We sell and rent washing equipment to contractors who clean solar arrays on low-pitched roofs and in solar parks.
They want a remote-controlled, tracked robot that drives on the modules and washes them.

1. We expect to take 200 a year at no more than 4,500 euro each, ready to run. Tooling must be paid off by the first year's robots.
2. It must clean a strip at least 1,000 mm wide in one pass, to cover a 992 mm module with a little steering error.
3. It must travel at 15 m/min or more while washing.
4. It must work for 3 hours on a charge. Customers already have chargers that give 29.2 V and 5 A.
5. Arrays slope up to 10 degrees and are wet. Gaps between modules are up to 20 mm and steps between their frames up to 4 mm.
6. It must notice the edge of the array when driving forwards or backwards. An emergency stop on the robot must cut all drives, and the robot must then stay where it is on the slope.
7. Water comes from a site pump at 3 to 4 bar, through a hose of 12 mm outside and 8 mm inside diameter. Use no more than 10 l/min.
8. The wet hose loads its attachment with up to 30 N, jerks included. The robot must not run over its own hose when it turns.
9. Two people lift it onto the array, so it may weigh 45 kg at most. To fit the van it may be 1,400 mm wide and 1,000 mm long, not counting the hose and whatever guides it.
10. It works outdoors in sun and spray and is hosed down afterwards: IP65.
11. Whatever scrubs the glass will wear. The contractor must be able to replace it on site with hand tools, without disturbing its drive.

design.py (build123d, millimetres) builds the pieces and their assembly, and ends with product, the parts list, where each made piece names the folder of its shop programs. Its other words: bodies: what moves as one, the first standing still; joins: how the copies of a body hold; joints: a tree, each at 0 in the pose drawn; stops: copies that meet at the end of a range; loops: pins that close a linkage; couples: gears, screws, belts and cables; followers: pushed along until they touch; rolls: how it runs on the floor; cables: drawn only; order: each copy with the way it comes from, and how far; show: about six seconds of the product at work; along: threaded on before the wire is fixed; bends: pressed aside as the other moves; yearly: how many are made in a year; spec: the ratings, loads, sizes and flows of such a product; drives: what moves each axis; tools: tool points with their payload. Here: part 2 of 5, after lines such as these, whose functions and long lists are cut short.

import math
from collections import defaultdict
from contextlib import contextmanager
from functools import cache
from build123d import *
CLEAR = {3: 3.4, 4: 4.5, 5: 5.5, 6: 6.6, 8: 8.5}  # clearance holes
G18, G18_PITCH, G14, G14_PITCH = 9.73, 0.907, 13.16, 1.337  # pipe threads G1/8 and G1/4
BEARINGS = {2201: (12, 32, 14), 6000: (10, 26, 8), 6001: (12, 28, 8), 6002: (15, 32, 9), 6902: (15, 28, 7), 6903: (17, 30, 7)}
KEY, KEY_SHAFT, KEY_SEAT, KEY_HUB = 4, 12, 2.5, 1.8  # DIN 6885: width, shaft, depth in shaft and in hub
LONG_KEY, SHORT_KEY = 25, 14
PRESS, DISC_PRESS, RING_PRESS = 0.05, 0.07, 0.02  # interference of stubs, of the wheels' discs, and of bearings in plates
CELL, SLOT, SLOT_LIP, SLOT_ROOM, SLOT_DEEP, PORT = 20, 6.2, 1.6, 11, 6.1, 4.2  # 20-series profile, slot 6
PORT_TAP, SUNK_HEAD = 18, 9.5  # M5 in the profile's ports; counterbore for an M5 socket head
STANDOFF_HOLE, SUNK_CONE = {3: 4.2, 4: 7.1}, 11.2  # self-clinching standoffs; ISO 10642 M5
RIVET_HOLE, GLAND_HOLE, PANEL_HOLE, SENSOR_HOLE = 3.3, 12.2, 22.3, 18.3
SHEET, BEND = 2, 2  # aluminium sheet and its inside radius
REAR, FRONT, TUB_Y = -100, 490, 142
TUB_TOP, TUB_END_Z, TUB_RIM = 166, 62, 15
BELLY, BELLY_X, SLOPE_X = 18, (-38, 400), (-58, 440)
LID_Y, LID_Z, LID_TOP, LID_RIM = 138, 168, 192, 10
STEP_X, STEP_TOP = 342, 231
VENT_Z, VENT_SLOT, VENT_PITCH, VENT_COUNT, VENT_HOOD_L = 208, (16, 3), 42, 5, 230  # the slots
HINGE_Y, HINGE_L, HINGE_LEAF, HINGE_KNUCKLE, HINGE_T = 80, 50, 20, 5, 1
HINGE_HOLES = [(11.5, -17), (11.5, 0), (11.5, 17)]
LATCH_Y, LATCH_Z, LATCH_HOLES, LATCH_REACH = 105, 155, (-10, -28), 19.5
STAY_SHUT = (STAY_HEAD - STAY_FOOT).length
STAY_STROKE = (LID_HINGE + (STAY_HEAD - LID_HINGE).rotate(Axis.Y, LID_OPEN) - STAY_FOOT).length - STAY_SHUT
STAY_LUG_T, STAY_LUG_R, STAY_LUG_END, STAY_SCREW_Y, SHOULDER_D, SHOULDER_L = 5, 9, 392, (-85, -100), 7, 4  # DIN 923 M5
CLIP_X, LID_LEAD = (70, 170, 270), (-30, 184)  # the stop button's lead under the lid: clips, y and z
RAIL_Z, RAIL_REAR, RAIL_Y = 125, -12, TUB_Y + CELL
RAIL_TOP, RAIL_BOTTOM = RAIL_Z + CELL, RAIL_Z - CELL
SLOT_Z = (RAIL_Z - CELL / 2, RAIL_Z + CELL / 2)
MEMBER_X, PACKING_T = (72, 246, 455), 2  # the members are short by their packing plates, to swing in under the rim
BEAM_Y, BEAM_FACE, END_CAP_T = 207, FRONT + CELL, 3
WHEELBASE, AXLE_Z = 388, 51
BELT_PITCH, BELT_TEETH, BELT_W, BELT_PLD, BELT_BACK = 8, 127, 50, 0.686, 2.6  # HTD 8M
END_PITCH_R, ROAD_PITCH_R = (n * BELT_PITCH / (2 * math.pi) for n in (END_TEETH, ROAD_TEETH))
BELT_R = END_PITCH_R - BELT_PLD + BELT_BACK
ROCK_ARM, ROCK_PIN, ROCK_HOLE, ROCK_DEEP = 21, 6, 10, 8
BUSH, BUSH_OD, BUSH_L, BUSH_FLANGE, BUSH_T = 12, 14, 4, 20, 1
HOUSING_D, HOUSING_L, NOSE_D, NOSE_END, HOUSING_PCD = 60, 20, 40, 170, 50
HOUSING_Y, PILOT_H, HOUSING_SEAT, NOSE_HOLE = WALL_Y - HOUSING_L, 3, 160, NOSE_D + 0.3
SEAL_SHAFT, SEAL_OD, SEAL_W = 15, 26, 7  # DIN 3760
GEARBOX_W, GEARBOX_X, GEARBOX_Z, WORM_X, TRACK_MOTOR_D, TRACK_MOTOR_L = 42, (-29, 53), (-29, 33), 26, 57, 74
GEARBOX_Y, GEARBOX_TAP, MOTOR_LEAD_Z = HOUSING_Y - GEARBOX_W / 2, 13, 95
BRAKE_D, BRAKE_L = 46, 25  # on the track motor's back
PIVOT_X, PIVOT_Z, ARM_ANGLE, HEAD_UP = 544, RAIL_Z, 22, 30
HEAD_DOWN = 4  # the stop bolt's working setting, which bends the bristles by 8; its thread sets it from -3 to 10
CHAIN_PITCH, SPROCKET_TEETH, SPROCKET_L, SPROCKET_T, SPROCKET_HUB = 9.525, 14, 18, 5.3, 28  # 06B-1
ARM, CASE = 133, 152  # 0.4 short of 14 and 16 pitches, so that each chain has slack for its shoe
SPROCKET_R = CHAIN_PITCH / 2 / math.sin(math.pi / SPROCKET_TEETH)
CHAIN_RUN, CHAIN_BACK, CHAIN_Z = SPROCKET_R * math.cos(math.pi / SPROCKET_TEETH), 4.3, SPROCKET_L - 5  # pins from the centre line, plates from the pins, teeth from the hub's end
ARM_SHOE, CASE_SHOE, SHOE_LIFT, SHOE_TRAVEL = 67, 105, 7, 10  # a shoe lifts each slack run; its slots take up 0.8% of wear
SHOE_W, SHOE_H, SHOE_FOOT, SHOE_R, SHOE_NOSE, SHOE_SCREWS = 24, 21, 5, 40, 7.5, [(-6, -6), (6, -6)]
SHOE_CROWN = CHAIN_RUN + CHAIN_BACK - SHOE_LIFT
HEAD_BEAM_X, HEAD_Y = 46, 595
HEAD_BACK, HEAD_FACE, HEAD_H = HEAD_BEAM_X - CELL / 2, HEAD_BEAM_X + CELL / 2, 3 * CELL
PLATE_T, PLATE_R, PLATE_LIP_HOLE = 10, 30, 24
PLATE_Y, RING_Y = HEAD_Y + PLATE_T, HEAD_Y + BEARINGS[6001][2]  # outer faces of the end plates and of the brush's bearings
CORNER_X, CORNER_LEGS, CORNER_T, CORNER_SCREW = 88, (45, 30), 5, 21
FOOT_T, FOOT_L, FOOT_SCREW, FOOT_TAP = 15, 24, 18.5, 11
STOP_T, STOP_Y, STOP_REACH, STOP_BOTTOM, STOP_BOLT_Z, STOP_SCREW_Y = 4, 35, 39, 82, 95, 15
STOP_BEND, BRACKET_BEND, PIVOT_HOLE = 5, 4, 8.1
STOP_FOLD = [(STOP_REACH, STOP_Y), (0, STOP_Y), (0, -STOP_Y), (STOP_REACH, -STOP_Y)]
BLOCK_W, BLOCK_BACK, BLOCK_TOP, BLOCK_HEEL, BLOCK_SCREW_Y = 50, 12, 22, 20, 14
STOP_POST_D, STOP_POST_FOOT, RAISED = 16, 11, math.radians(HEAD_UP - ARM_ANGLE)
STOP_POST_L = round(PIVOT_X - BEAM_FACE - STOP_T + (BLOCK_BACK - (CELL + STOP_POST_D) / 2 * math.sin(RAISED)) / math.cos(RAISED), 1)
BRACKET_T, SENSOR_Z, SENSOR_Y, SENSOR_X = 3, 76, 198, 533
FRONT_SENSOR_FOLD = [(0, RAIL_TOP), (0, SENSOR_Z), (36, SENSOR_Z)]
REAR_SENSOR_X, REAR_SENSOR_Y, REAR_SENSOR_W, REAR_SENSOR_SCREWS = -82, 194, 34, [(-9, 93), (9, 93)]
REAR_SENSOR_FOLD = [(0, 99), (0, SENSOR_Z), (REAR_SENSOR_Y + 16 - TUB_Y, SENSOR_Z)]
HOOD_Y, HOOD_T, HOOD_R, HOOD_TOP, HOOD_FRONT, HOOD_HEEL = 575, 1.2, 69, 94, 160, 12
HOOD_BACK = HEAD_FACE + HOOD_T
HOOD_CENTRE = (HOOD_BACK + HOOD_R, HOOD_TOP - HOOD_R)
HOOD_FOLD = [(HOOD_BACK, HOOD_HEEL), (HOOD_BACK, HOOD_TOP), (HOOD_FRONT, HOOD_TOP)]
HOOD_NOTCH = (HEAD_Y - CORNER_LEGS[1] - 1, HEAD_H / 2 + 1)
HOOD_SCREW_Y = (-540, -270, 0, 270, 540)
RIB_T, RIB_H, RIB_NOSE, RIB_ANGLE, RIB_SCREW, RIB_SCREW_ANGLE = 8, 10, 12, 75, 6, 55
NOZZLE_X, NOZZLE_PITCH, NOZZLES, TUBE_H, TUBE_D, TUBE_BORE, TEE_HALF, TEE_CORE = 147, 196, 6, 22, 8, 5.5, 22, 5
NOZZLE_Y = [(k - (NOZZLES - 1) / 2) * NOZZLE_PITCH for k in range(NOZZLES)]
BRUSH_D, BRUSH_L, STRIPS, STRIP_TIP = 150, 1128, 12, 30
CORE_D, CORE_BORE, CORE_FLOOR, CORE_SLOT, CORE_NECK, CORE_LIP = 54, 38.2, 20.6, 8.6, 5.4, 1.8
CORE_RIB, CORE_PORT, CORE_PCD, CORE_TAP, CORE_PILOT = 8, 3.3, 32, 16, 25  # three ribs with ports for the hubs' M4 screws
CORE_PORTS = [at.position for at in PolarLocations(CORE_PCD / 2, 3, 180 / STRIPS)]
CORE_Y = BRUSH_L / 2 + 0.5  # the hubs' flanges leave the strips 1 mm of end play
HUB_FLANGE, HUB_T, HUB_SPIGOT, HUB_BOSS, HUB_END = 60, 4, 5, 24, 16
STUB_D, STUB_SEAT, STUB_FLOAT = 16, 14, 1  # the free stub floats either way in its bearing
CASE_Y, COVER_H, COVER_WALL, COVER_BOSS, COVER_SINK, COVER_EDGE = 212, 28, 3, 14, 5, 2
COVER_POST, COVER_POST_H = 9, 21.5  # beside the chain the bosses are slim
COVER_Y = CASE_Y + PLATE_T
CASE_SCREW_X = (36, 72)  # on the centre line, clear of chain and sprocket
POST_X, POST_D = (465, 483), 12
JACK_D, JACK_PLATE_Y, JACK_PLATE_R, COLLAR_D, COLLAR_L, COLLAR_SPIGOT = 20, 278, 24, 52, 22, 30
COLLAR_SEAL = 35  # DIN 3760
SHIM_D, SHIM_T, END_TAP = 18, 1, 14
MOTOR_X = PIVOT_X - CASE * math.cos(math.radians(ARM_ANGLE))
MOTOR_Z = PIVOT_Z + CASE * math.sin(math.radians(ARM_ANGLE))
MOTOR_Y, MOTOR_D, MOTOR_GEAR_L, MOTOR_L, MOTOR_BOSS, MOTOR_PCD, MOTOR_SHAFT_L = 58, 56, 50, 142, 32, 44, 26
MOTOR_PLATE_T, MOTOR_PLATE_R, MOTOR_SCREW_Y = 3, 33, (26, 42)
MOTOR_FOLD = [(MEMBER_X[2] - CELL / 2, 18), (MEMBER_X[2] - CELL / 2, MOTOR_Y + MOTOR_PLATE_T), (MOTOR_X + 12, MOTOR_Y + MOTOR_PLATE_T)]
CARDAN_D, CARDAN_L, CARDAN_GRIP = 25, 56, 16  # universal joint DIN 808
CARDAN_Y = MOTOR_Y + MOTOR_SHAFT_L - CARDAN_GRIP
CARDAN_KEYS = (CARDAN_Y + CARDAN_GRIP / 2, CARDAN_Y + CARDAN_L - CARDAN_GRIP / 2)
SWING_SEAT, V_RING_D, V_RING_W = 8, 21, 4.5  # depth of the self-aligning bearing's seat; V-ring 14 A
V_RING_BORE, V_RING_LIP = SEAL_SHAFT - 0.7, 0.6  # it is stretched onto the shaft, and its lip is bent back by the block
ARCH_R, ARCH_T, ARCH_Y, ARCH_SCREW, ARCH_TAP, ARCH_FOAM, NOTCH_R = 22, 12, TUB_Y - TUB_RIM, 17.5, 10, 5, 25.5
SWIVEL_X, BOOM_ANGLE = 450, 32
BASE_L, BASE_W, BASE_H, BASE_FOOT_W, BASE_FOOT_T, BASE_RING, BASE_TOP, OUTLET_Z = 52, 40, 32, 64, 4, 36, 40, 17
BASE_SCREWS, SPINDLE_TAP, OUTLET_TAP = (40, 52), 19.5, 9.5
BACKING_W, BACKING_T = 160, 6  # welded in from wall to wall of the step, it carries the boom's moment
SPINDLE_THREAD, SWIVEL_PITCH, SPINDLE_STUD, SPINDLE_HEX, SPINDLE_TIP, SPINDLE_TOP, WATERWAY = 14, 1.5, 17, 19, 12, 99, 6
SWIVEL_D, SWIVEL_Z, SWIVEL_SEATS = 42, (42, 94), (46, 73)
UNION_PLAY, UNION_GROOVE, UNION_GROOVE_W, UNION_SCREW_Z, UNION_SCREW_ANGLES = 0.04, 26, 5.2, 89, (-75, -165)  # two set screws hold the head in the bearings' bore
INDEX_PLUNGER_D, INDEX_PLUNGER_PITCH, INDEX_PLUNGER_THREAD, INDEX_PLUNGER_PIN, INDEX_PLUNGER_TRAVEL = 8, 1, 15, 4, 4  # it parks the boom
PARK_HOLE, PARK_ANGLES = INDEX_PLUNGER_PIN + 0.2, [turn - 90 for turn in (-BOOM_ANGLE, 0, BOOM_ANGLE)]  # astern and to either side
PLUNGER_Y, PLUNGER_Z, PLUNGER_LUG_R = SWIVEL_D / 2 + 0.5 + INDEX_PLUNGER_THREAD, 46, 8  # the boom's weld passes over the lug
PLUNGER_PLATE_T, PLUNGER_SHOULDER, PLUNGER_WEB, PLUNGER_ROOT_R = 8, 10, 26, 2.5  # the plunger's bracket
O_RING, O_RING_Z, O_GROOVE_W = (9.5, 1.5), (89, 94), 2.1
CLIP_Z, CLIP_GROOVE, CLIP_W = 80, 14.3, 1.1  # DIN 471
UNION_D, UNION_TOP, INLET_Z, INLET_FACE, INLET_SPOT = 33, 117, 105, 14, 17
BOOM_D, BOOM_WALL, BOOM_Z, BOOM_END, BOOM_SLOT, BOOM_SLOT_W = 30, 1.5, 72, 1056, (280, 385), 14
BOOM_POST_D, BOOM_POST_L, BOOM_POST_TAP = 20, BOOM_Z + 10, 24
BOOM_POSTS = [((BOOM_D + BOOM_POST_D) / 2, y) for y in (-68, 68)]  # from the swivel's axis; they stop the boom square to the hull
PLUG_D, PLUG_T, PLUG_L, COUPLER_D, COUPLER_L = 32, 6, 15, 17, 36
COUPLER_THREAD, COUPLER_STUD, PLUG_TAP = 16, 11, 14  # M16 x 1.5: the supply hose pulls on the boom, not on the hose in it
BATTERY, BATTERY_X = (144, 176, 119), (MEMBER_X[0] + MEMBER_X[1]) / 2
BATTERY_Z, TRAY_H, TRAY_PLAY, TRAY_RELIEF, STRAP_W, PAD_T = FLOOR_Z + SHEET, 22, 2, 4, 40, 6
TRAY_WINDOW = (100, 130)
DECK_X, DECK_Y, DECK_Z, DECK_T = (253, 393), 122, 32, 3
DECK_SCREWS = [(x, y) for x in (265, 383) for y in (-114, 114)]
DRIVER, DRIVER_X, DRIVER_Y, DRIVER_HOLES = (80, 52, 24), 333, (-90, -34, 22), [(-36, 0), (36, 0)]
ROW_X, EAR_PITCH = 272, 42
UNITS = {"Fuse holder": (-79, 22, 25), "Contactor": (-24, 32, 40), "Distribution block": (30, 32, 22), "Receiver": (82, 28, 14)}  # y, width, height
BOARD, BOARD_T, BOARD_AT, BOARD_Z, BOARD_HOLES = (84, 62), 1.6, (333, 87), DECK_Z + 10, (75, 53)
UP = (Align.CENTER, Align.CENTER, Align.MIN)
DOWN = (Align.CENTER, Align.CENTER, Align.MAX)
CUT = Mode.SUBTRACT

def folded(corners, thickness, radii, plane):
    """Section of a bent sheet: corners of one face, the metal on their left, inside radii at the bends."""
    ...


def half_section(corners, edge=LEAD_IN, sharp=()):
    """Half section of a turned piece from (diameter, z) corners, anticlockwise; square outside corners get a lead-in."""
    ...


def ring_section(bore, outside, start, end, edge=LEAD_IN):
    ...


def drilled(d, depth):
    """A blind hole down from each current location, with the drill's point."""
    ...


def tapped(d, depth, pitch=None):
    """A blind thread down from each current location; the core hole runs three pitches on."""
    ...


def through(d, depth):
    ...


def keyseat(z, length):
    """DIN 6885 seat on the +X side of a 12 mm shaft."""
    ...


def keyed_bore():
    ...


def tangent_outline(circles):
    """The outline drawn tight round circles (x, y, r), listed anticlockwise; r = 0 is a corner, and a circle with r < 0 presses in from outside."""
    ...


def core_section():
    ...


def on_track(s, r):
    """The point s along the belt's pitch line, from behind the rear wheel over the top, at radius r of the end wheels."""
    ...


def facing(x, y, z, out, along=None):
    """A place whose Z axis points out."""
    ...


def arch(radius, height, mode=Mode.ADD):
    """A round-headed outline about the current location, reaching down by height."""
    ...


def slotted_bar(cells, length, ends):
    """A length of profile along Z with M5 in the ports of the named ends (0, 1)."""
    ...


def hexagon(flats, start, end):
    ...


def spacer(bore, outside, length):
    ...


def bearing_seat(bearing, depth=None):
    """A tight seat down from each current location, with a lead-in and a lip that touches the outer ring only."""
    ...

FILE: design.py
@cache
def make_stop_bracket():
    with BuildPart() as bracket:
        extrude(folded(STOP_FOLD, STOP_T, STOP_BEND, Plane.XY.offset(STOP_BOTTOM)), amount=RAIL_TOP - STOP_BOTTOM, dir=(0, 0, 1))
        with BuildSketch(Plane.XZ) as cheek:
            Polygon((0, STOP_BOTTOM), (24, STOP_BOTTOM), (STOP_REACH, 96), (STOP_REACH, 106), (22, RAIL_TOP), (0, RAIL_TOP), align=None)
            fillet([v for v in cheek.vertices() if v.X > 0], 5)
            with Locations((26, 102)):
                Circle(4, mode=CUT)
        extrude(amount=STOP_Y, both=True, mode=Mode.INTERSECT)
        with Locations(*[facing(STOP_T, y, z, (1, 0, 0)) for y in (-STOP_SCREW_Y, STOP_SCREW_Y) for z in SLOT_Z], facing(STOP_T, 0, SLOT_Z[1], (1, 0, 0))):
            through(CLEAR[5], STOP_T)
        with Locations(facing(STOP_T, 0, STOP_BOLT_Z, (1, 0, 0))):
            through(CLEAR[8], STOP_T)
    return bracket.part


@cache
def make_stop_block():
    """At work its heel stands upright against the stop bolt."""
    rise = (BLOCK_HEEL - BLOCK_BACK) / math.tan(math.radians(ARM_ANGLE + HEAD_DOWN))
    with BuildPart() as block:
        with BuildSketch():
            Polygon((BLOCK_HEEL, -HEAD_H / 2), (HEAD_BACK, -HEAD_H / 2), (HEAD_BACK, BLOCK_TOP), (BLOCK_BACK, BLOCK_TOP), (BLOCK_BACK, rise - HEAD_H / 2), align=None)
        extrude(amount=BLOCK_W / 2, both=True)
        with Locations(*[facing(BLOCK_BACK, 0, z, (-1, 0, 0)) for z in (-BLOCK_SCREW_Y, BLOCK_SCREW_Y)]):
            through(SUNK_HEAD, HEAD_BACK - BLOCK_BACK - FOOT_T)
            through(CLEAR[5], HEAD_BACK - BLOCK_BACK)
    return block.part


@cache
def make_stop_post():
    """The stop block lands on it when the head is fully up."""
    with BuildPart() as post:
        revolve(half_section([(CLEAR[5], 0), (STOP_POST_D, 0), (STOP_POST_D, STOP_POST_L), (SUNK_HEAD, STOP_POST_L), (SUNK_HEAD, STOP_POST_FOOT), (CLEAR[5], STOP_POST_FOOT)], 0.3, (0, 3, 5)), Axis.Z)
    return post.part


@cache
def make_front_sensor_bracket():
    with BuildPart() as bracket:
        extrude(folded(FRONT_SENSOR_FOLD, BRACKET_T, BRACKET_BEND, Plane.XZ), amount=13, both=True)
        with Locations(*[(0, side * 14, RAIL_BOTTOM - 6) for side in (-1, 1)]):
            Box(2 * BRACKET_T, 10, 3 * CELL, align=UP, mode=CUT)  # narrow beside the pivot lug
        with Locations(*[facing(BRACKET_T, 0, z, (1, 0, 0)) for z in SLOT_Z]):
            through(CLEAR[5], BRACKET_T)
        with Locations((SENSOR_X - BEAM_FACE, 0, SENSOR_Z + BRACKET_T)):
            through(SENSOR_HOLE, BRACKET_T)
    return bracket.part


@cache
def make_rear_sensor_bracket():
    with BuildPart() as bracket:
        extrude(folded(REAR_SENSOR_FOLD, BRACKET_T, BRACKET_BEND, Plane.XZ), amount=REAR_SENSOR_W / 2, both=True)
        with Locations(*[facing(BRACKET_T, y, z, (1, 0, 0)) for y, z in REAR_SENSOR_SCREWS]):
            through(CLEAR[4], BRACKET_T)
        with Locations((REAR_SENSOR_Y - TUB_Y, 0, SENSOR_Z + BRACKET_T)):
            through(SENSOR_HOLE, BRACKET_T)
    return bracket.part


# ---- Head
@cache
def make_head_beam():
    return slotted_bar(3, 2 * HEAD_Y, [0, 1])


@cache
def make_end_plate_right():
    with BuildPart() as plate:
        with BuildSketch():
            with BuildLine():
                tangent_outline([(HEAD_BACK + 2, PLATE_R - 2, 2), (HEAD_BACK + 2, 2 - PLATE_R, 2), (ARM, 0, PLATE_R)])
            make_face()
            with Locations((HEAD_BEAM_X, 0), (CORNER_X, 0)), GridLocations(1, CELL, 1, 3):
                Circle(CLEAR[5] / 2, mode=CUT)
        extrude(amount=PLATE_T)
        with Locations(facing(ARM, 0, 0, (0, 0, -1))):
            bearing_seat(6001)
    return plate.part


def obround(length, radius, mode=Mode.ADD):
    with Locations((length / 2, 0)):
        SlotCenterToCenter(length, 2 * radius, mode=mode)


@cache
def make_end_plate_left():
    with BuildPart() as plate:
        with BuildSketch():
            obround(ARM, PLATE_R)
        extrude(amount=PLATE_T)
        with Locations(facing(ARM, 0, 0, (0, 0, -1))):
            bearing_seat(6001)
        with Locations(facing(0, 0, 0, (0, 0, -1))):
            bearing_seat(6903)
        with Locations((HEAD_BEAM_X, 0, PLATE_T), (CORNER_X, 0, PLATE_T)):
            through(CLEAR[5], PLATE_T)
            with GridLocations(1, 2 * CELL, 1, 2):
                CounterSinkHole(CLEAR[5] / 2, SUNK_CONE / 2, PLATE_T, 90)
        with Locations((ARM_SHOE, 0, PLATE_T)), Locations(*SHOE_SCREWS):
            through(5, PLATE_T)  # M5
    return plate.part


@cache
def make_corner_angle():
    with BuildPart() as angle:
        with BuildSketch():
            Rectangle(CORNER_LEGS[0], CORNER_T, align=Align.MIN)
            Rectangle(CORNER_T, CORNER_LEGS[1], align=Align.MIN)
        extrude(amount=HEAD_H / 2, both=True)
        with Locations(*[facing(CORNER_X - HEAD_FACE, 0, z, (0, -1, 0)) for z in (-CELL, 0, CELL)]):
            through(5, CORNER_T)  # M5
        with Locations(*[facing(0, CORNER_SCREW, z, (-1, 0, 0)) for z in (-CELL, CELL)]):
            through(CLEAR[5], CORNER_T)
    return angle.part


def rib_screws(lift):
    """The two screws of a hood rib, lift outside the hood's inner face: (x, z, lean back in degrees)."""
    x, z = HOOD_CENTRE
    lean = math.radians(RIB_SCREW_ANGLE)
    return [(x + RIB_SCREW, HOOD_TOP + lift, 0), (x - (HOOD_R + lift) * math.sin(lean), z + (HOOD_R + lift) * math.cos(lean), RIB_SCREW_ANGLE)]


@cache
def make_hood():
    with BuildPart() as hood:
        extrude(folded(HOOD_FOLD, HOOD_T, HOOD_R, Plane.XZ), amount=HOOD_Y, both=True)
        fillet(hood.edges().filter_by(Axis.Z).group_by(Axis.X)[-1], 4)
        with Locations(*[(HOOD_BACK, side * HOOD_Y, HOOD_NOTCH[1]) for side in (-1, 1)]):
            Box(CELL, 2 * (HOOD_Y - HOOD_NOTCH[0]), HEAD_H, align=DOWN, mode=CUT)  # room for the corner angles
        with Locations(*[facing(HOOD_BACK, y, CELL, (1, 0, 0)) for y in HOOD_SCREW_Y]):
            through(CLEAR[5], HOOD_T)
        with Locations(*[(NOZZLE_X, y, HOOD_TOP + HOOD_T) for y in NOZZLE_Y]):
            through(10, HOOD_T)
        with Locations(*[Location((x, side * (HOOD_Y - RIB_T / 2), z), (0, -lean, 0)) for side in (-1, 1) for x, z, lean in rib_screws(HOOD_T)]):
            through(CLEAR[3], 2 * HOOD_T)
    return hood.part


@cache
def make_hood_rib():
    x, z = HOOD_CENTRE
    with BuildPart() as rib:
        with BuildSketch():
            with Locations((x, z)):
                Circle(HOOD_R)
                Circle(HOOD_R - RIB_H, mode=CUT)
                Polygon((0, 0), (0, 2 * HOOD_R), Vector(0, 2 * HOOD_R).rotate(Axis.Z, RIB_ANGLE), align=None, mode=Mode.INTERSECT)
            with Locations((x, HOOD_TOP)):
                Rectangle(RIB_NOSE, RIB_H, align=(Align.MIN, Align.MAX))
        extrude(amount=RIB_T)
        with Locations(*[Location((x, y, RIB_T / 2), (0, 0, lean)) * Rotation(-90, 0, 0) for x, y, lean in rib_screws(0)]):
            through(3, RIB_H + 1)  # M3
    return rib.part


@cache
def make_spray_tube():
    with BuildPart() as tube:
        revolve(ring_section(TUBE_BORE, TUBE_D, 0, NOZZLE_PITCH - 2 * TEE_CORE, 0), Axis.Z)
    return tube.part


@cache
def make_spray_tube_short():
    with BuildPart() as tube:
        revolve(ring_section(TUBE_BORE, TUBE_D, 0, NOZZLE_PITCH / 2 - 2 * TEE_CORE, 0), Axis.Z)
    return tube.part


@cache
def make_brush_core():
    with BuildPart() as core:
        extrude(core_section(), amount=CORE_Y, both=True)
        for end in (-1, 1):
            with Locations(facing(0, 0, end * CORE_Y, (0, 0, end))):
                drilled(CORE_PILOT, HUB_SPIGOT + 1)  # trims the ribs to centre the hub
            with Locations(*[facing(port.X, port.Y, end * CORE_Y, (0, 0, end)) for port in CORE_PORTS]):
                through(4, CORE_TAP)  # M4
    return core.part


@cache
def make_brush_hub():
    spigot = CORE_PILOT - 0.05
    with BuildPart() as hub:
        revolve(half_section([(STUB_SEAT, -HUB_SPIGOT), (spigot, -HUB_SPIGOT), (spigot, 0), (HUB_FLANGE, 0), (HUB_FLANGE, HUB_T), (HUB_BOSS, HUB_T),
                              (HUB_BOSS, HUB_END), (STUB_SEAT, HUB_END)]), Axis.Z)
        with Locations((0, 0, HUB_T)), Locations(*CORE_PORTS):
            through(CLEAR[4], HUB_T)
    return hub.part


def brush_stub(driven):
    """Heights count from the hub's flange; it is pressed in up to its collar."""
    shoulder = (HEAD_Y if driven else HEAD_Y - STUB_FLOAT) - CORE_Y
    tip = (PLATE_Y + SHIM_T + SPROCKET_L - 0.5 if driven else RING_Y + STUB_FLOAT) - CORE_Y
    with BuildPart() as stub:
        revolve(half_section([(0, -HUB_SPIGOT), (STUB_SEAT + PRESS, -HUB_SPIGOT), (STUB_SEAT + PRESS, HUB_END), (STUB_D, HUB_END), (STUB_D, shoulder),
                              (KEY_SHAFT, shoulder), (KEY_SHAFT, tip), (0, tip)], sharp=(3,)), Axis.Z)  # the driven stub's seat is knurled too
        with Locations((0, 0, tip)):
            tapped(5, END_TAP)
        if driven:
            extrude(keyseat(PLATE_Y + SHIM_T + SPROCKET_L / 2 - CORE_Y, SHORT_KEY), amount=KEY, mode=CUT)
    return stub.part


@cache
def make_sprocket_spacer():
    with BuildPart() as ring:
        with BuildSketch():
            Circle(SHIM_D / 2)
            Circle(KEY_SHAFT / 2 + 0.15, mode=CUT)
        extrude(amount=PLATE_Y + SHIM_T - RING_Y)
    return ring.part


@cache
def make_free_stub():
    return brush_stub(False)


@cache
def make_driven_stub():
    return brush_stub(True)


# ---- Brush drive; heights on the shafts are distances from the robot's middle plane
@cache
def make_countershaft():
    """Two bearings only, one on the chassis and one at the head's far end, so that an offset between them is a slight tilt."""
    seat = BEARINGS[6903][0]
    start, inner, outer = CASE_Y + 2, COVER_Y + SHIM_T + SPROCKET_L + 0.3, PLATE_Y + SHIM_T
    tip = outer + SPROCKET_L - 0.5
    with BuildPart() as shaft:
        revolve(half_section([(0, start), (KEY_SHAFT, start), (KEY_SHAFT, inner), (JACK_D, inner), (JACK_D, HEAD_Y),
                              (seat, HEAD_Y), (seat, outer), (KEY_SHAFT, outer), (KEY_SHAFT, tip), (0, tip)]), Axis.Z)
        with Locations((0, 0, tip)):
            tapped(5, END_TAP)
        for z in (COVER_Y, PLATE_Y):
            extrude(keyseat(z + SHIM_T + SPROCKET_L / 2, SHORT_KEY), amount=KEY, mode=CUT)
    return shaft.part


@cache
def make_extension_shaft():
    """It hangs between the universal joint and a self-aligning bearing, so motor and case need not line up."""
    heel, shoulder, tip = CARDAN_Y + CARDAN_L, CASE_Y + SWING_SEAT - BEARINGS[2201][2], COVER_Y + SHIM_T + SPROCKET_L - 0.5
    with BuildPart() as shaft:
        revolve(half_section([(0, heel - CARDAN_GRIP), (KEY_SHAFT, heel - CARDAN_GRIP), (KEY_SHAFT, heel + 1), (SEAL_SHAFT, heel + 1), (SEAL_SHAFT, shoulder),
                              (KEY_SHAFT, shoulder), (KEY_SHAFT, tip), (0, tip)]), Axis.Z)
        with Locations((0, 0, tip)):
            tapped(5, END_TAP)
        for z in (CARDAN_KEYS[1], COVER_Y + SHIM_T + SPROCKET_L / 2):
            extrude(keyseat(z, SHORT_KEY), amount=KEY, mode=CUT)
    return shaft.part


@cache
def make_case_plate():
    """X runs from the motor's axis to the pivot."""
    posts = [Vector(x - MOTOR_X, MOTOR_Z - SLOT_Z[1]).rotate(Axis.Z, -ARM_ANGLE) for x in POST_X]
    with BuildPart() as plate:
        with BuildSketch():
            obround(CASE, PLATE_R)
        extrude(amount=PLATE_T)
        with Locations(facing(0, 0, 0, (0, 0, -1))):
            bearing_seat(2201, SWING_SEAT)
        with Locations((CASE, 0, PLATE_T)):
            bearing_seat(6001)
        with Locations(*[(x, 0, PLATE_T) for x in CASE_SCREW_X], *[(CASE_SHOE + x, y, PLATE_T) for x, y in SHOE_SCREWS]):
            through(5, PLATE_T)  # M5
        with Locations(*[(p.X, p.Y, PLATE_T) for p in posts]):
            CounterSinkHole(CLEAR[5] / 2, SUNK_CONE / 2, PLATE_T, 90)
    return plate.part


@cache
def make_chain_shoe():
    """Its foot passes under the slack run, and its nose lifts that from outside; Y points down from the case's centre line."""
    heel, toe = SHOE_CROWN + SHOE_NOSE, SHOE_SCREWS[0][1] - 6
    with BuildPart() as shoe:
        with BuildSketch() as outline:
            with Locations((0, (heel + toe) / 2)):
                RectangleRounded(SHOE_W, heel - toe, 2)
            with Locations(*[(x, y + SHOE_TRAVEL / 2) for x, y in SHOE_SCREWS]):
                SlotCenterToCenter(SHOE_TRAVEL, CLEAR[5], rotation=90, mode=CUT)
        extrude(amount=SHOE_FOOT)
        with BuildSketch():
            add(outline.sketch)
            with Locations((0, SHOE_CROWN + SHOE_R)):
                Circle(SHOE_R, mode=Mode.INTERSECT)
        extrude(amount=SHOE_H)
    return shoe.part


def chain_cover(length, screws, collar):
    with BuildPart() as cover:
        with BuildSketch():
            obround(length, PLATE_R)
        extrude(amount=COVER_H)
        fillet(cover.edges().group_by(Axis.Z)[-1], COVER_EDGE)
        with BuildSketch():
            obround(length, PLATE_R - COVER_WALL)
            with Locations(*[(x, 0) for x in screws]):
                Circle(COVER_BOSS / 2, mode=CUT)
        extrude(amount=COVER_H - COVER_WALL, mode=CUT)
        with Locations(*[(x, 0) for x in screws]):
            Cylinder(COVER_BOSS / 2, COVER_POST_H, align=UP, mode=CUT)
            Cylinder(COVER_POST / 2, COVER_POST_H, align=UP)
        with Locations(*[(x, 0, COVER_H) for x in screws]):
            CounterBoreHole(CLEAR[5] / 2, SUNK_HEAD / 2, COVER_SINK)
        if collar:
            with Locations((length, 0, COVER_H)):
                through(COLLAR_SPIGOT, COVER_WALL)
    return cover.part


@cache
def make_motor_chain_cover():
    return chain_cover(CASE, CASE_SCREW_X, True)


@cache
def make_brush_chain_cover():
    return chain_cover(ARM, (HEAD_BEAM_X, CORNER_X), False)


@cache
def make_seal_collar():
    hole, spigot, floor = JACK_D + 2, COLLAR_SPIGOT - 0.1, COLLAR_L - SEAL_W - 0.5
    with BuildPart() as collar:
        revolve(half_section([(hole, -COVER_WALL), (spigot, -COVER_WALL), (spigot, 0), (COLLAR_D, 0), (COLLAR_D, COLLAR_L), (COLLAR_SEAL, COLLAR_L), (COLLAR_SEAL, floor), (hole, floor)], sharp=(0, 7)), Axis.Z)
    return collar.part


@cache
def make_case_post():
    return spacer(CLEAR[5], POST_D, CASE_Y - RAIL_Y)


@cache
def make_seal_block():
    """The V-ring's lip runs on its outer face, and lets the shaft lie off centre."""
    with BuildPart() as block:
        with BuildSketch():
            arch(ARCH_R, ARCH_R)
            with Locations((0, TUB_TOP - MOTOR_Z)):
                Rectangle(4 * ARCH_R, 2 * ARCH_R, align=(Align.CENTER, Align.MAX), mode=CUT)
            Circle(SEAL_SHAFT / 2 + 1, mode=CUT)
        extrude(amount=ARCH_T)
        with Locations(*[facing(x, TUB_TOP - MOTOR_Z, ARCH_T / 2, (0, -1, 0)) for x in (-ARCH_SCREW, ARCH_SCREW)]):
            tapped(4, ARCH_TAP)
    return block.part


@cache
def make_motor_bracket():
    (face, _), _, (heel, outer) = MOTOR_FOLD
    toe = face - 2 * MOTOR_PLATE_T - 3
    with BuildPart() as bracket:
        extrude(folded(MOTOR_FOLD, MOTOR_PLATE_T, MOTOR_PLATE_T, Plane.XY.offset(RAIL_BOTTOM)), amount=2 * CELL, dir=(0, 0, 1))
        with BuildSketch(Plane.XZ.offset(-outer)):
            with BuildLine():
                tangent_outline([(heel - 10, RAIL_BOTTOM, 0), (toe, RAIL_BOTTOM, 0), (MOTOR_X, MOTOR_Z, MOTOR_PLATE_R)])
            make_face()
            with Locations((MOTOR_X, MOTOR_Z)):
                Circle(MOTOR_BOSS / 2 + 0.15, mode=CUT)
                with PolarLocations(MOTOR_PCD / 2, 4, 45):
                    Circle(CLEAR[5] / 2, mode=CUT)
        extrude(amount=MOTOR_PLATE_T)
        with Locations(*[facing(face, y, z, (1, 0, 0)) for y in MOTOR_SCREW_Y for z in SLOT_Z]):
            through(CLEAR[5], MOTOR_PLATE_T)
    return bracket.part


# ---- Swivel and boom
@cache
def make_swivel_base():
    with BuildPart() as base:
        Box(BASE_L, BASE_FOOT_W, BASE_FOOT_T, align=UP)
        Box(BASE_L, BASE_W, BASE_H, align=UP)
        Cylinder(BASE_RING / 2, BASE_TOP, align=UP)
        with Locations((0, 0, BASE_FOOT_T)), GridLocations(*BASE_SCREWS, 2, 2):
            through(CLEAR[5], BASE_FOOT_T)
        with Locations((0, 0, BASE_TOP)):
            through(SPINDLE_THREAD, SPINDLE_TAP)
            drilled(SPINDLE_THREAD - SWIVEL_PITCH, BASE_TOP - OUTLET_Z + WATERWAY)
        with Locations(facing(BASE_L / 2, 0, OUTLET_Z, (1, 0, 0))):
            tapped(G14, OUTLET_TAP, G14_PITCH)
            through(WATERWAY + 2, BASE_L / 2)  # meets the spindle's core hole
    return base.part


@cache
def make_backing_plate():
    with BuildPart() as plate:
        with BuildSketch():
            with Locations(((STEP_X + FRONT) / 2 - SWIVEL_X, 0)):
                RectangleRounded(FRONT - STEP_X - 2 * (SHEET + BEND), BACKING_W, 8)
            with GridLocations(*BASE_SCREWS, 2, 2):
                Circle(CLEAR[5] / 2, mode=CUT)
            with Locations(*BOOM_POSTS):
                Circle(CLEAR[8] / 2, mode=CUT)
        extrude(amount=BACKING_T)
    return plate.part


@cache
def make_boom_post():
    with BuildPart() as post:
        revolve(half_section([(0, 0), (BOOM_POST_D, 0), (BOOM_POST_D, BOOM_POST_L), (0, BOOM_POST_L)]), Axis.Z)
        with Locations(facing(0, 0, 0, (0, 0, -1))):
            tapped(8, BOOM_POST_TAP)
    return post.part


@cache
def make_plunger_bracket():
    """It stands on edge on the base's left foot, under two of its screws, and holds the plunger close to the hub."""
    shoulder = BASE_FOOT_T + PLUNGER_SHOULDER
    with BuildPart() as bracket:
        with BuildSketch() as plate:
            with BuildLine():
                tangent_outline([(-PLUNGER_WEB / 2, shoulder, 0), (PLUNGER_WEB / 2, shoulder, 0), (0, PLUNGER_Z, PLUNGER_LUG_R)])
            make_face()
            with Locations((0, BASE_FOOT_T)):
                Rectangle(BASE_L, PLUNGER_SHOULDER, align=(Align.CENTER, Align.MIN))
            fillet([v for v in plate.vertices() if math.hypot(abs(v.X) - PLUNGER_WEB / 2, v.Y - shoulder) < 0.01], PLUNGER_ROOT_R)
            with Locations((0, PLUNGER_Z)):
                Circle(INDEX_PLUNGER_D / 2, mode=CUT)  # M8 x 1
        extrude(amount=PLUNGER_PLATE_T)
        with Locations(*[facing(side * BASE_SCREWS[0] / 2, shoulder, PLUNGER_PLATE_T / 2, (0, 1, 0)) for side in (-1, 1)]):
            through(CLEAR[5], PLUNGER_SHOULDER)
    return bracket.part


@cache
def make_spindle():
    journal, relief, corners, tip = BEARINGS[6902][0], SPINDLE_THREAD - 2.2, SPINDLE_HEX * 1.2, SPINDLE_TIP - 0.2
    start, step = BASE_TOP - SPINDLE_STUD, CLIP_Z + 4
    with BuildPart() as spindle:
        revolve(half_section([(WATERWAY, start), (relief, start), (SPINDLE_THREAD, start + 1.1), (SPINDLE_THREAD, BASE_TOP - 2.5), (relief, BASE_TOP - 2.5), (relief, BASE_TOP),
                              (SPINDLE_HEX - 1, BASE_TOP), (corners, BASE_TOP + 1.4), (corners, BASE_TOP + 3.6), (SPINDLE_HEX - 1, BASE_TOP + 5), (journal + 3, SWIVEL_SEATS[0]),
                              (journal, SWIVEL_SEATS[0]), (journal, step), (tip, step), (tip, SPINDLE_TOP), (WATERWAY, SPINDLE_TOP)], sharp=(0, 3, 10, 15)), Axis.Z)
        add(hexagon(SPINDLE_HEX, start, SPINDLE_TOP), mode=Mode.INTERSECT)
        revolve(ring_section(CLIP_GROOVE, journal + 1, CLIP_Z, CLIP_Z + CLIP_W, 0), Axis.Z, mode=CUT)
        for z in O_RING_Z:
            revolve(ring_section(O_RING[0], journal, z - O_GROOVE_W / 2, z + O_GROOVE_W / 2, 0), Axis.Z, mode=CUT)
    return spindle.part


def radial(angle, d, z):
    """A place on a diameter d about the Z axis, looking outward."""
    return Rot(0, 0, angle) * facing(d / 2, 0, z, (1, 0, 0))


@cache
def make_swivel_hub():
    """One bore centres both bearings and the union head."""
    seat, (low, high) = BEARINGS[6902][1], SWIVEL_Z
    with BuildPart() as hub:
        revolve(half_section([(PLATE_LIP_HOLE, low), (SWIVEL_D, low), (SWIVEL_D, high), (seat, high), (seat, SWIVEL_SEATS[0]), (PLATE_LIP_HOLE, SWIVEL_SEATS[0])], sharp=(0, 5)), Axis.Z)
        with Locations(*[radial(angle, SWIVEL_D, UNION_SCREW_Z) for angle in UNION_SCREW_ANGLES]):
            through(5, SWIVEL_D / 2)  # M5
        with Locations(*[radial(angle, SWIVEL_D, PLUNGER_Z) for angle in PARK_ANGLES]):
            drilled(PARK_HOLE, INDEX_PLUNGER_TRAVEL)
    return hub.part


@cache
def make_hub_spacer():
    _, outside, wide = BEARINGS[6902]
    return spacer(PLATE_LIP_HOLE, outside - 0.2, SWIVEL_SEATS[1] - SWIVEL_SEATS[0] - wide)


@cache
def make_spindle_spacer():
    journal, _, wide = BEARINGS[6902]
    return spacer(journal + 0.2, journal + 3, SWIVEL_SEATS[1] - SWIVEL_SEATS[0] - wide)

@cache
def make_union_head():
    nose, seat, low = BEARINGS[6902][1] - UNION_PLAY, SWIVEL_Z[1], CLIP_Z + 0.05
    with BuildPart() as head:
        revolve(half_section([(PLATE_LIP_HOLE, low), (nose, low), (nose, seat), (UNION_D, seat), (UNION_D, UNION_TOP - 1), (UNION_D - 2, UNION_TOP), (0, UNION_TOP), (0, INLET_Z + 5),
                              (SPINDLE_TIP, INLET_Z + 5), (SPINDLE_TIP, low + 6.5), (SPINDLE_TIP + 1.2, low + 5), (PLATE_LIP_HOLE, low + 5)], 0.3, (3,)), Axis.Z)
        revolve(ring_section(UNION_GROOVE, UNION_D, UNION_SCREW_Z - UNION_GROOVE_W / 2, UNION_SCREW_Z + UNION_GROOVE_W / 2, 0), Axis.Z, mode=CUT)
        with Locations(facing(UNION_D / 2, 0, INLET_Z, (1, 0, 0))):
            through(INLET_SPOT, UNION_D / 2 - INLET_FACE)  # spot face
            through(G18, UNION_D / 2)
    return head.part


@cache
def make_boom():
    """X runs out from the swivel's axis."""
    with BuildPart() as boom:
        with BuildSketch(Plane.YZ):
            Circle(BOOM_D / 2)
            Circle(BOOM_D / 2 - BOOM_WALL, mode=CUT)
        extrude(amount=BOOM_END)
        Cylinder(SWIVEL_D / 2, 2 * BOOM_D, mode=CUT)  # coped to the hub
        with BuildSketch():
            with Locations((sum(BOOM_SLOT) / 2, 0)):
                SlotOverall(BOOM_SLOT[1] - BOOM_SLOT[0], BOOM_SLOT_W)
        extrude(amount=BOOM_D, mode=CUT)
    return boom.part


@cache
def make_boom_plug():
    spigot, core = BOOM_D - 2 * BOOM_WALL - 0.2, COUPLER_THREAD - SWIVEL_PITCH
    with BuildPart() as plug:
        revolve(half_section([(core, -PLUG_L), (spigot, -PLUG_L), (spigot, 0), (PLUG_D, 0), (PLUG_D, PLUG_T), (COUPLER_THREAD, PLUG_T),
                              (COUPLER_THREAD, PLUG_T - PLUG_TAP), (core, PLUG_T - PLUG_TAP)], sharp=(5, 7)), Axis.Z)
    return plug.part


# ---- Battery and electrics
@cache
def make_battery_tray():
    with BuildPart() as tray:
        for plane, length, width in ((Plane.XZ, *BATTERY[:2]), (Plane.YZ, *BATTERY[1::-1])):
            half = length / 2 + SHEET + TRAY_PLAY
            extrude(folded([(-half, TRAY_H), (-half, 0), (half, 0), (half, TRAY_H)], SHEET, BEND, plane), amount=width / 2 - TRAY_RELIEF, both=True)
        with BuildSketch():
            RectangleRounded(*TRAY_WINDOW, 10)
        extrude(amount=SHEET, mode=CUT)
    return tray.part


@cache
def make_battery_strap():
    span = MEMBER_X[1] - MEMBER_X[0]
    with BuildPart() as strap:
        with BuildSketch():
            RectangleRounded(span + CELL, STRAP_W, 4)
            with GridLocations(span, 1, 2, 1):
                Circle(CLEAR[5] / 2, mode=CUT)
        extrude(amount=BRACKET_T)
    return strap.part


@cache
def make_battery_pad():
    with BuildPart() as pad:
        with BuildSketch():
            RectangleRounded(BATTERY[0] - 24, STRAP_W, 4)
        extrude(amount=PAD_T)
    return pad.part


UNIT_SCREWS = [*[(DRIVER_X + x, y + dy) for y in DRIVER_Y for x, dy in DRIVER_HOLES],
               *[(ROW_X, y + side * EAR_PITCH / 2) for y, *_ in UNITS.values() for side in (-1, 1)]]


@cache
def make_deck():
    with BuildPart() as deck:
        with BuildSketch():
            with Locations((sum(DECK_X) / 2, 0)):
                RectangleRounded(DECK_X[1] - DECK_X[0], 2 * DECK_Y, 5)
            with Locations(*DECK_SCREWS):
                Circle(CLEAR[4] / 2, mode=CUT)
            with Locations(*UNIT_SCREWS):
                Circle(3 / 2, mode=CUT)  # M3
            with Locations(BOARD_AT), GridLocations(*BOARD_HOLES, 2, 2):
                Circle(STANDOFF_HOLE[3] / 2, mode=CUT)  # self-clinching standoffs M3
        extrude(amount=DECK_T)
    return deck.part


@cache
def make_control_board():
    with BuildPart() as board:
        with BuildSketch():
            Rectangle(*BOARD)
            with GridLocations(*BOARD_HOLES, 2, 2):
                Circle(3.2 / 2, mode=CUT)
        extrude(amount=BOARD_T)
    return board.part


# ---- Bought parts: fasteners
HEADS = {3: (5.5, 2.5), 4: (7, 3), 5: (8.5, 4), 6: (10, 5), 8: (13, 6)}  # ISO 4762: head, key
HEXES = {4: (7, 3.2, 5), 5: (8, 4.7, 6.2), 6: (10, 5.2, 8), 8: (13, 6.8, 9.2)}  # flats, nut, nut with insert
HEX_HEAD = {6: 4, 8: 5.3}  # ISO 4017


def shank(d, length):
    return [(0, -length), (0.76 * d, -length), (d, 0.12 * d - length)]


def socket(flats, top, depth):
    add(hexagon(flats, top - depth, top), mode=CUT)


@cache
def make_socket_screw(d, length):
    head, key = HEADS[d]
    with BuildPart() as screw:
        revolve(half_section([*shank(d, length), (d, 0), (head, 0), (head, 0.9 * d), (0.9 * head, d), (0, d)], 0), Axis.Z)
        socket(key, d, 0.55 * d)
    return screw.part


@cache
def make_button_screw(d, length):
    with BuildPart() as screw:
        with BuildSketch(Plane.XZ):
            with BuildLine():
                Polyline((0.38 * d, 0.55 * d), (0, 0.55 * d), *[(w / 2, z) for w, z in shank(d, length)], (d / 2, 0), (0.95 * d, 0), (0.95 * d, 0.08 * d))
                RadiusArc((0.95 * d, 0.08 * d), (0.38 * d, 0.55 * d), -1.1 * d)
            make_face()
        revolve(axis=Axis.Z)
        socket({3: 2, 4: 2.5, 5: 3}[d], 0.55 * d, 0.35 * d)
    return screw.part


@cache
def make_sunk_screw(d, length):
    with BuildPart() as screw:
        revolve(half_section([*shank(d, length), (d, -0.62 * d), (2.24 * d, 0), (0, 0)], 0), Axis.Z)
        socket(3, 0, 0.44 * d)
    return screw.part


@cache
def make_set_screw(d, length):
    with BuildPart() as screw:
        revolve(half_section([*shank(d, length), (d, 0), (0, 0)], 0), Axis.Z)
        socket(d / 2, 0, 0.4 * d)
    return screw.part


def nut_blank(flats, bore, start, end):
    edge = min(0.06 * flats, 0.3 * (end - start))
    with BuildPart() as nut:
        revolve(half_section([(bore, start), (flats - 0.1, start), (1.16 * flats, start + edge), (1.16 * flats, end - edge), (flats - 0.1, end), (bore, end)], 0), Axis.Z)
        add(hexagon(flats, start, end), mode=Mode.INTERSECT)
    return nut.part


@cache
def make_hex_bolt(d, length):
    head = nut_blank(HEXES[d][0], 0, 0, HEX_HEAD[d])
    with BuildPart() as bolt:
        revolve(half_section([*shank(d, length), (d, 0), (0, 0)], 0), Axis.Z)
        add(head)
    return bolt.part


@cache
def make_nut(d):
    return nut_blank(HEXES[d][0], d, 0, HEXES[d][1])


@cache
def make_lock_nut(d):
    flats, high, top = HEXES[d]
    body = make_nut(d)
    with BuildPart() as nut:
        add(body)
        revolve(half_section([(d, high), (0.94 * flats, high), (0.8 * flats, top), (d, top)], 0), Axis.Z)
    return nut.part


@cache
def make_ring(bore, outside, thickness):
    """Washers, shims and self-clinching standoffs."""
    with BuildPart() as ring:
        revolve(ring_section(bore, outside, 0, thickness, 0), Axis.Z)
    return ring.part


@cache
def make_blind_standoff():
    with BuildPart() as standoff:
        revolve(half_section([(0, 0), (STANDOFF_HOLE[4], 0), (STANDOFF_HOLE[4], DECK_Z - BELLY), (4, DECK_Z - BELLY), (4, DECK_Z - BELLY - 6.5), (0, DECK_Z - BELLY - 6.5)], 0), Axis.Z)
    return standoff.part


@cache
def make_thin_nut(d, flats, thickness):
    return nut_blank(flats, d, 0, thickness)


@cache
def make_hammer_nut():
    with BuildPart() as nut:
        with BuildSketch(Plane.YZ):
            Polygon((-5, 0), (-5, -2.1), (-4, -3.1), (4, -3.1), (5, -2.1), (5, 0), align=None)
        extrude(amount=2.9, both=True)
        Box(5.8, 5.8, 1.3, align=UP)
        Hole(5 / 2)
    return nut.part


@cache
def make_blind_rivet():
    grip = SHEET + HINGE_T
    with BuildPart() as rivet:
        revolve(half_section([(0, -grip - 3.2), (3.4, -grip - 3.2), (4.6, -grip - 1.3), (4.2, -grip), (3.2, -grip), (3.2, 0), (6.7, 0), (6.7, 0.45), (4.3, 1.1), (2, 1.3), (2, 0.4), (0, 0.4)], 0), Axis.Z)
    return rivet.part


@cache
def make_dowel():
    with BuildPart() as pin:
        revolve(half_section([(0, 0), (ROCK_PIN, 0), (ROCK_PIN, 16), (0, 16)], 0.6), Axis.Z)
    return pin.part


@cache
def make_key(length):
    with BuildPart() as key:
        with BuildSketch():
            SlotOverall(length, KEY)
        extrude(amount=KEY)
    return key.part


@cache
def make_circlip():
    with BuildPart() as clip:
        with BuildSketch():
            with Locations((0, 0.44)):
                Circle(CLIP_GROOVE / 2 + 1.76)
            with Locations((-3.35, -8), (3.35, -8)):
                RectangleRounded(3.4, 4.4, 1)
                with Locations((0, -0.5)):
                    Circle(0.85, mode=CUT)
            Circle(CLIP_GROOVE / 2, mode=CUT)
            Rectangle(3.2, 15, align=(Align.CENTER, Align.MAX), mode=CUT)
        extrude(amount=1)
    return clip.part


# ---- Bought parts: bearings, seals, drives
def inner_ring_od(number):
    bore, outside, _ = BEARINGS[number]
    return bore + 0.32 * (outside - bore)


@cache
def make_inner_ring(number):
    bore, _, wide = BEARINGS[number]
    with BuildPart() as ring:
        revolve(half_section([(bore, 0), (inner_ring_od(number), 0), (inner_ring_od(number), wide), (bore, wide)], 0.3, (1, 2)), Axis.Z)
    return ring.part


@cache
def make_outer_ring(number):
    _, outside, wide = BEARINGS[number]
    seal, race = inner_ring_od(number) + 0.2, outside - 4
    with BuildPart() as ring:
        revolve(half_section([(seal, 0.3), (race, 0.3), (race, 0), (outside, 0), (outside, wide), (race, wide), (race, wide - 0.3), (seal, wide - 0.3)], 0.3, (0, 2, 5, 7)), Axis.Z)
    return ring.part


@cache
def make_bush():
    with BuildPart() as bush:
        revolve(half_section([(BUSH, BUSH_T - BUSH_L), (BUSH_OD - 0.6, BUSH_T - BUSH_L), (BUSH_OD, BUSH_T - BUSH_L + 0.6), (BUSH_OD, 0), (BUSH_FLANGE, 0),
                              (BUSH_FLANGE, BUSH_T), (BUSH + 0.6, BUSH_T), (BUSH, BUSH_T - 0.3)], 0), Axis.Z)
    return bush.part


@cache
def make_lip_seal(shaft, outside):
    """Its back lies on z = 0; the open side, toward +Z, faces the water."""
    with BuildPart() as seal:
        revolve(half_section([(shaft + 3, 0), (outside - 0.8, 0), (outside, 0.7), (outside, SEAL_W - 0.7), (outside - 0.8, SEAL_W), (outside - 3, SEAL_W), (outside - 3, 2),
                              (shaft + 4.5, 2), (shaft + 5, SEAL_W - 1), (shaft + 3, SEAL_W - 0.4), (shaft, 5), (shaft + 2.8, 2)], 0), Axis.Z)
    return seal.part


@cache
def make_v_ring():
    """The face that its lip runs on is z = 0."""
    with BuildPart() as ring:
        revolve(half_section([(V_RING_BORE, 1.6), (SEAL_SHAFT + 1.5, 1.2), (V_RING_D - 1.5, -V_RING_LIP), (V_RING_D, -V_RING_LIP), (V_RING_D, 0.7), (SEAL_SHAFT + 3, 2.2),
                              (V_RING_D, 2.4), (V_RING_D, V_RING_W), (V_RING_BORE, V_RING_W)], 0), Axis.Z)
    return ring.part


@cache
def make_o_ring():
    with BuildPart() as ring:
        Torus(sum(O_RING) / 2, O_RING[1] / 2)
    return ring.part


@cache
def make_track_belt():
    land = END_PITCH_R - BELT_PLD
    tooth = [(-2.5, 0), (-2.3, 1.6), (-1.1, 3.2), (1.1, 3.2), (2.3, 1.6), (2.5, 0)]
    inside = [on_track(k * BELT_PITCH + s, land - h) for k in range(BELT_TEETH) for s, h in tooth]
    with BuildPart() as belt:
        with BuildSketch():
            with Locations((WHEELBASE / 2, 0)):
                SlotCenterToCenter(WHEELBASE, 2 * BELT_R)
            Polygon(*inside[::-1], align=None, mode=CUT)
        extrude(amount=BELT_W / 2, both=True)
    return belt.part


@cache
def make_track_gearmotor():
    """Worm gearbox with a pilot and four M5 on each face; the motor stands on it, and the brake on the motor."""
    (back, nose), (low, high) = GEARBOX_X, GEARBOX_Z
    with BuildPart() as case:
        with BuildSketch():
            with Locations(((back + nose) / 2, (low + high) / 2)):
                RectangleRounded(nose - back, high - low, 8)
        extrude(amount=GEARBOX_W / 2, both=True)
        Cylinder(BEARINGS[6002][1] / 2, GEARBOX_W + 2 * PILOT_H)
        with Locations(facing(WORM_X, high, 0, (0, 1, 0))):
            Cylinder(TRACK_MOTOR_D / 2, TRACK_MOTOR_L, align=UP)
        chamfer(case.edges().group_by(Axis.Y)[-1], 2)
        with Locations(facing(WORM_X, high + TRACK_MOTOR_L, 0, (0, 1, 0))):
            Cylinder(BRAKE_D / 2, BRAKE_L, align=UP)
        chamfer(case.edges().group_by(Axis.Y)[-1], 1)
        with Locations(facing(WORM_X, MOTOR_LEAD_Z - AXLE_Z, 0, (1, 0, 0))):
            Cylinder(6, TRACK_MOTOR_D / 2 + 5, align=UP)  # cable outlet
        Cylinder(10.1, 2 * GEARBOX_W, mode=CUT)
        for side in (-1, 1):
            with Locations(facing(0, 0, side * (GEARBOX_W / 2 + PILOT_H), (0, 0, side))):
                through(27, PILOT_H)
            with Locations(facing(0, 0, side * GEARBOX_W / 2, (0, 0, side))), PolarLocations(HOUSING_PCD / 2, 4, 45):
                through(5, GEARBOX_TAP)
    return case.part


@cache
def make_track_gearmotor_output():
    with BuildPart() as sleeve:
        with BuildSketch():
            Circle(10)
            keyed_bore()
        extrude(amount=GEARBOX_W / 2, both=True)
    return sleeve.part


@cache
def make_brush_gearmotor():
    with BuildPart() as case:
        revolve(half_section([(0, -MOTOR_L - 6), (12, -MOTOR_L - 6), (12, -MOTOR_L), (MOTOR_D + 1, -MOTOR_L), (MOTOR_D + 1, -MOTOR_GEAR_L), (MOTOR_D, -MOTOR_GEAR_L), (MOTOR_D, 0),
                              (MOTOR_BOSS, 0), (MOTOR_BOSS, 4), (KEY_SHAFT + 0.2, 4), (KEY_SHAFT + 0.2, -10), (0, -10)], 0.4, (4, 9)), Axis.Z)
        with PolarLocations(MOTOR_PCD / 2, 4, 45):
            through(5, 10)
    return case.part


@cache
def make_brush_gearmotor_shaft():
    with BuildPart() as shaft:
        revolve(half_section([(0, -10), (KEY_SHAFT, -10), (KEY_SHAFT, MOTOR_SHAFT_L), (0, MOTOR_SHAFT_L)], 0.4), Axis.Z)
        extrude(keyseat(CARDAN_KEYS[0] - MOTOR_Y, SHORT_KEY), amount=KEY, mode=CUT)
    return shaft.part


@cache
def make_universal_joint():
    block, fork, gap = 14, 12, 18
    with BuildPart() as joint:
        revolve(half_section([(0, 0), (CARDAN_D, 0), (CARDAN_D, CARDAN_L), (0, CARDAN_L)]), Axis.Z)
        with BuildSketch(Plane.XY.offset((CARDAN_L - gap) / 2)):
            Rectangle(2 * CARDAN_D, 2 * CARDAN_D)
            Rectangle(block, block, mode=CUT)
            Rectangle(2 * CARDAN_D, fork, mode=CUT)
            Rectangle(fork, 2 * CARDAN_D, mode=CUT)
        extrude(amount=gap, mode=CUT)
        with Locations((0, 0, (CARDAN_L + gap) / 2 - 1.5), Location((0, 0, (CARDAN_L - gap) / 2 + 1.5), (0, 0, 90))), GridLocations(block + CARDAN_D / 2, 1, 2, 1):
            Box(CARDAN_D / 2, block, 3, mode=CUT)  # each fork ends short of the other hub
        for start in (0, CARDAN_L - CARDAN_GRIP - 0.5):
            with BuildSketch(Plane.XY.offset(start)):
                Circle(KEY_SHAFT / 2)
                Rectangle(KEY_SHAFT / 2 + KEY_HUB, KEY, align=(Align.MIN, Align.CENTER))
            extrude(amount=CARDAN_GRIP + 0.5, mode=CUT)
        with Locations(*[facing(0, -CARDAN_D / 2, z - CARDAN_Y, (0, -1, 0)) for z in CARDAN_KEYS]):
            through(6, CARDAN_D / 2 - 2)  # M6 set screws
    return joint.part


@cache
def make_sprocket():
    with BuildPart() as sprocket:
        with BuildSketch(Plane.XY.offset(CHAIN_Z - SPROCKET_T / 2)):
            Circle(SPROCKET_R + 2)
            with PolarLocations(SPROCKET_R, SPROCKET_TEETH):
                Circle(3.25, mode=CUT)
                Polygon((-1.37, -2.94), (3, -4.98), (3, 4.98), (-1.37, 2.94), align=None, mode=CUT)
        extrude(amount=SPROCKET_T)
        Cylinder(SPROCKET_HUB / 2, SPROCKET_L, align=UP)
        with BuildSketch():
            Rectangle(4 * SPROCKET_R, 4 * SPROCKET_R)
            keyed_bore()
        extrude(amount=SPROCKET_L, mode=Mode.INTERSECT)
    return sprocket.part


@cache
def make_chain(length, shoe):
    """06B-1 round two sprockets that stand length apart; the shoe lifts its lower run."""
    pitches, first = round(length / CHAIN_PITCH), CHAIN_PITCH / 2
    wrap = [Vector(SPROCKET_R, 0).rotate(Axis.Z, k * 360 / SPROCKET_TEETH) for k in range(-3, 4)]
    stations = [first + k * (length - CHAIN_PITCH) / (pitches - 1) for k in range(pitches)]
    slack = [(x, CHAIN_RUN - SHOE_LIFT * min((x - first) / (shoe - first), (length - first - x) / (length - first - shoe))) for x in stations]
    pins = [*[(x, -CHAIN_RUN) for x in stations], *slack, *[-p for p in wrap], *[p + Vector(length, 0) for p in wrap]]
    with BuildPart() as chain:
        with BuildSketch(Plane.XY.offset(2.86), Plane.XY.offset(-5.36)):
            for out, mode in ((CHAIN_BACK, Mode.ADD), (-4, CUT)):
                with BuildLine():
                    tangent_outline([(0, 0, CHAIN_RUN + out), (length, 0, CHAIN_RUN + out), (shoe, SHOE_CROWN + SHOE_R, out - CHAIN_BACK - SHOE_R)])
                make_face(mode=mode)
        extrude(amount=2.5)
        with Locations(*pins):
            Cylinder(6.35 / 2, 5.72)
            Cylinder(3.28 / 2, 13.5)
    return chain.part


@cache
def make_brush_strip():
    """A steel back that slides into the core's slot, and its row of bristles."""
    back, neck, tip = CORE_D / 2 - CORE_LIP - 0.2, CORE_NECK / 2 - 0.4, math.sqrt(BRUSH_D ** 2 - STRIP_TIP ** 2) / 2
    half = [(CORE_FLOOR + 0.2, CORE_SLOT / 2 - 0.3), (back, CORE_SLOT / 2 - 0.3), (back, neck), (CORE_D / 2 + 0.5, neck), (tip, STRIP_TIP / 2)]
    with BuildPart() as strip:
        with BuildSketch():
            with BuildLine():
                Polyline(*[(x, -y) for x, y in half[::-1]], *half)
                ThreePointArc(half[-1], (BRUSH_D / 2, 0), (tip, -STRIP_TIP / 2))
            make_face()
        extrude(amount=BRUSH_L / 2, both=True)
    return strip.part


# ---- Bought parts: lid fittings
def hinge_leaf(way, knuckles):
    axis, step = HINGE_KNUCKLE / 2, HINGE_L / 5
    with BuildPart() as leaf:
        with BuildSketch():
            with Locations((way * (HINGE_LEAF + axis + 0.3) / 2, 0)):
                RectangleRounded(HINGE_LEAF - axis - 0.3, HINGE_L, 1)
            with Locations(*[(way * axis, k * step) for k in knuckles]):
                Rectangle(2 * axis, step - 0.3)
            with Locations(*[(way * x, y) for x, y in HINGE_HOLES]):
                Circle(RIVET_HOLE / 2, mode=CUT)
        extrude(amount=HINGE_T)
        with Locations(*[Location((0, k * step, axis), (90, 0, 0)) for k in knuckles]):
            Cylinder(axis, step - 0.3)
        with Locations(Location((0, 0, axis), (90, 0, 0))):
            Cylinder(1.3 + 0.05 * (way > 0), HINGE_L - 0.3, mode=CUT if way > 0 else Mode.ADD)  # the pin
    return leaf.part


@cache
def make_hinge_fixed_leaf():
    return hinge_leaf(-1, (-2, 0, 2))


@cache
def make_hinge_moving_leaf():
    return hinge_leaf(1, (-1, 1))


STAY_MOUTH = STAY_SHUT - 20
STAY_PISTON = STAY_MOUTH - 4 - STAY_STROKE


def stay_half(outline, eye):
    """A round shank along X from its half section, with a flat eye at one end."""
    with BuildPart() as half:
        with BuildSketch():
            Polygon(*[(x, d / 2) for x, d in outline], align=None)
        revolve(axis=Axis.X)
        with BuildSketch():
            with Locations((eye, 0)):
                Circle(7)
                Rectangle(16, 4.5, align=(Align.MAX if eye else Align.MIN, Align.CENTER))
                Circle(SHOULDER_D / 2 + 0.05, mode=CUT)
        extrude(amount=SHOULDER_L / 2 - 0.1, both=True)
    return half.part


@cache
def make_stay_tube():
    return stay_half([(14, 0), (STAY_PISTON - 8, 0), (STAY_PISTON - 8, 8), (STAY_MOUTH - 4, 8), (STAY_MOUTH - 4, 6.2), (STAY_MOUTH, 6.2), (STAY_MOUTH, 10), (14, 10)], 0)


@cache
def make_stay_rod():
    return stay_half([(STAY_PISTON - 6, 0), (STAY_SHUT - 14, 0), (STAY_SHUT - 14, 6), (STAY_PISTON, 6), (STAY_PISTON, 7.8), (STAY_PISTON - 6, 7.8)], STAY_SHUT)


@cache
def make_shoulder_screw():
    with BuildPart() as screw:
        revolve(half_section([*shank(5, 7), (5, 0), (SHOULDER_D, 0), (SHOULDER_D, SHOULDER_L), (11, SHOULDER_L), (11, SHOULDER_L + 2.7), (0, SHOULDER_L + 2.7)], 0), Axis.Z)
        with Locations((0, 0, SHOULDER_L + 2.7)):
            Box(1.2, 12, 1.3, align=DOWN, mode=CUT)
    return screw.part


@cache
def make_vent_membrane():
    with BuildPart() as patch:
        with BuildSketch():
            RectangleRounded(VENT_COUNT * VENT_PITCH - 10, 12, 3)
        extrude(amount=0.3)
    return patch.part


@cache
def make_cable_clip():
    height = LID_TOP - SHEET - LID_LEAD[1]
    with BuildPart() as clip:
        Box(16, 16, 1.5, align=UP)
        Box(8, 7, height + 3.5, align=UP)
        with Locations(Location((0, 0, height), (0, 90, 0))):
            Cylinder(2.1, 8, mode=CUT)
    return clip.part


LEVER_PIVOT, BAIL_PIVOT, LEVER_W, BAIL_W, BAIL_WIRE = (0, 7), (-6, 5), 13, 20, 2.5


@cache
def make_latch_base():
    wide, ear = LEVER_W - 2.3, 4.2
    with BuildPart() as base:
        with BuildSketch(Plane.XZ):
            with Locations(LEVER_PIVOT):
                arch(ear, LEVER_PIVOT[1])
            Rectangle(33, 1, align=(Align.MAX, Align.MIN))
        extrude(amount=wide / 2, both=True)
        with Locations((0, 0, 1)):
            Box(3 * ear, wide - 2, 20, align=UP, mode=CUT)
        with Locations(*[(x, 0, 1) for x in LATCH_HOLES]):
            through(3.4, 1)
        with Locations(Location((0, 0, LEVER_PIVOT[1]), (90, 0, 0))):
            Cylinder(1.5, LEVER_W + 1.4)
            with Locations((0, 0, LEVER_W / 2 + 0.4), (0, 0, -LEVER_W / 2 - 0.4)):
                Cylinder(2.4, 0.6)
    return base.part
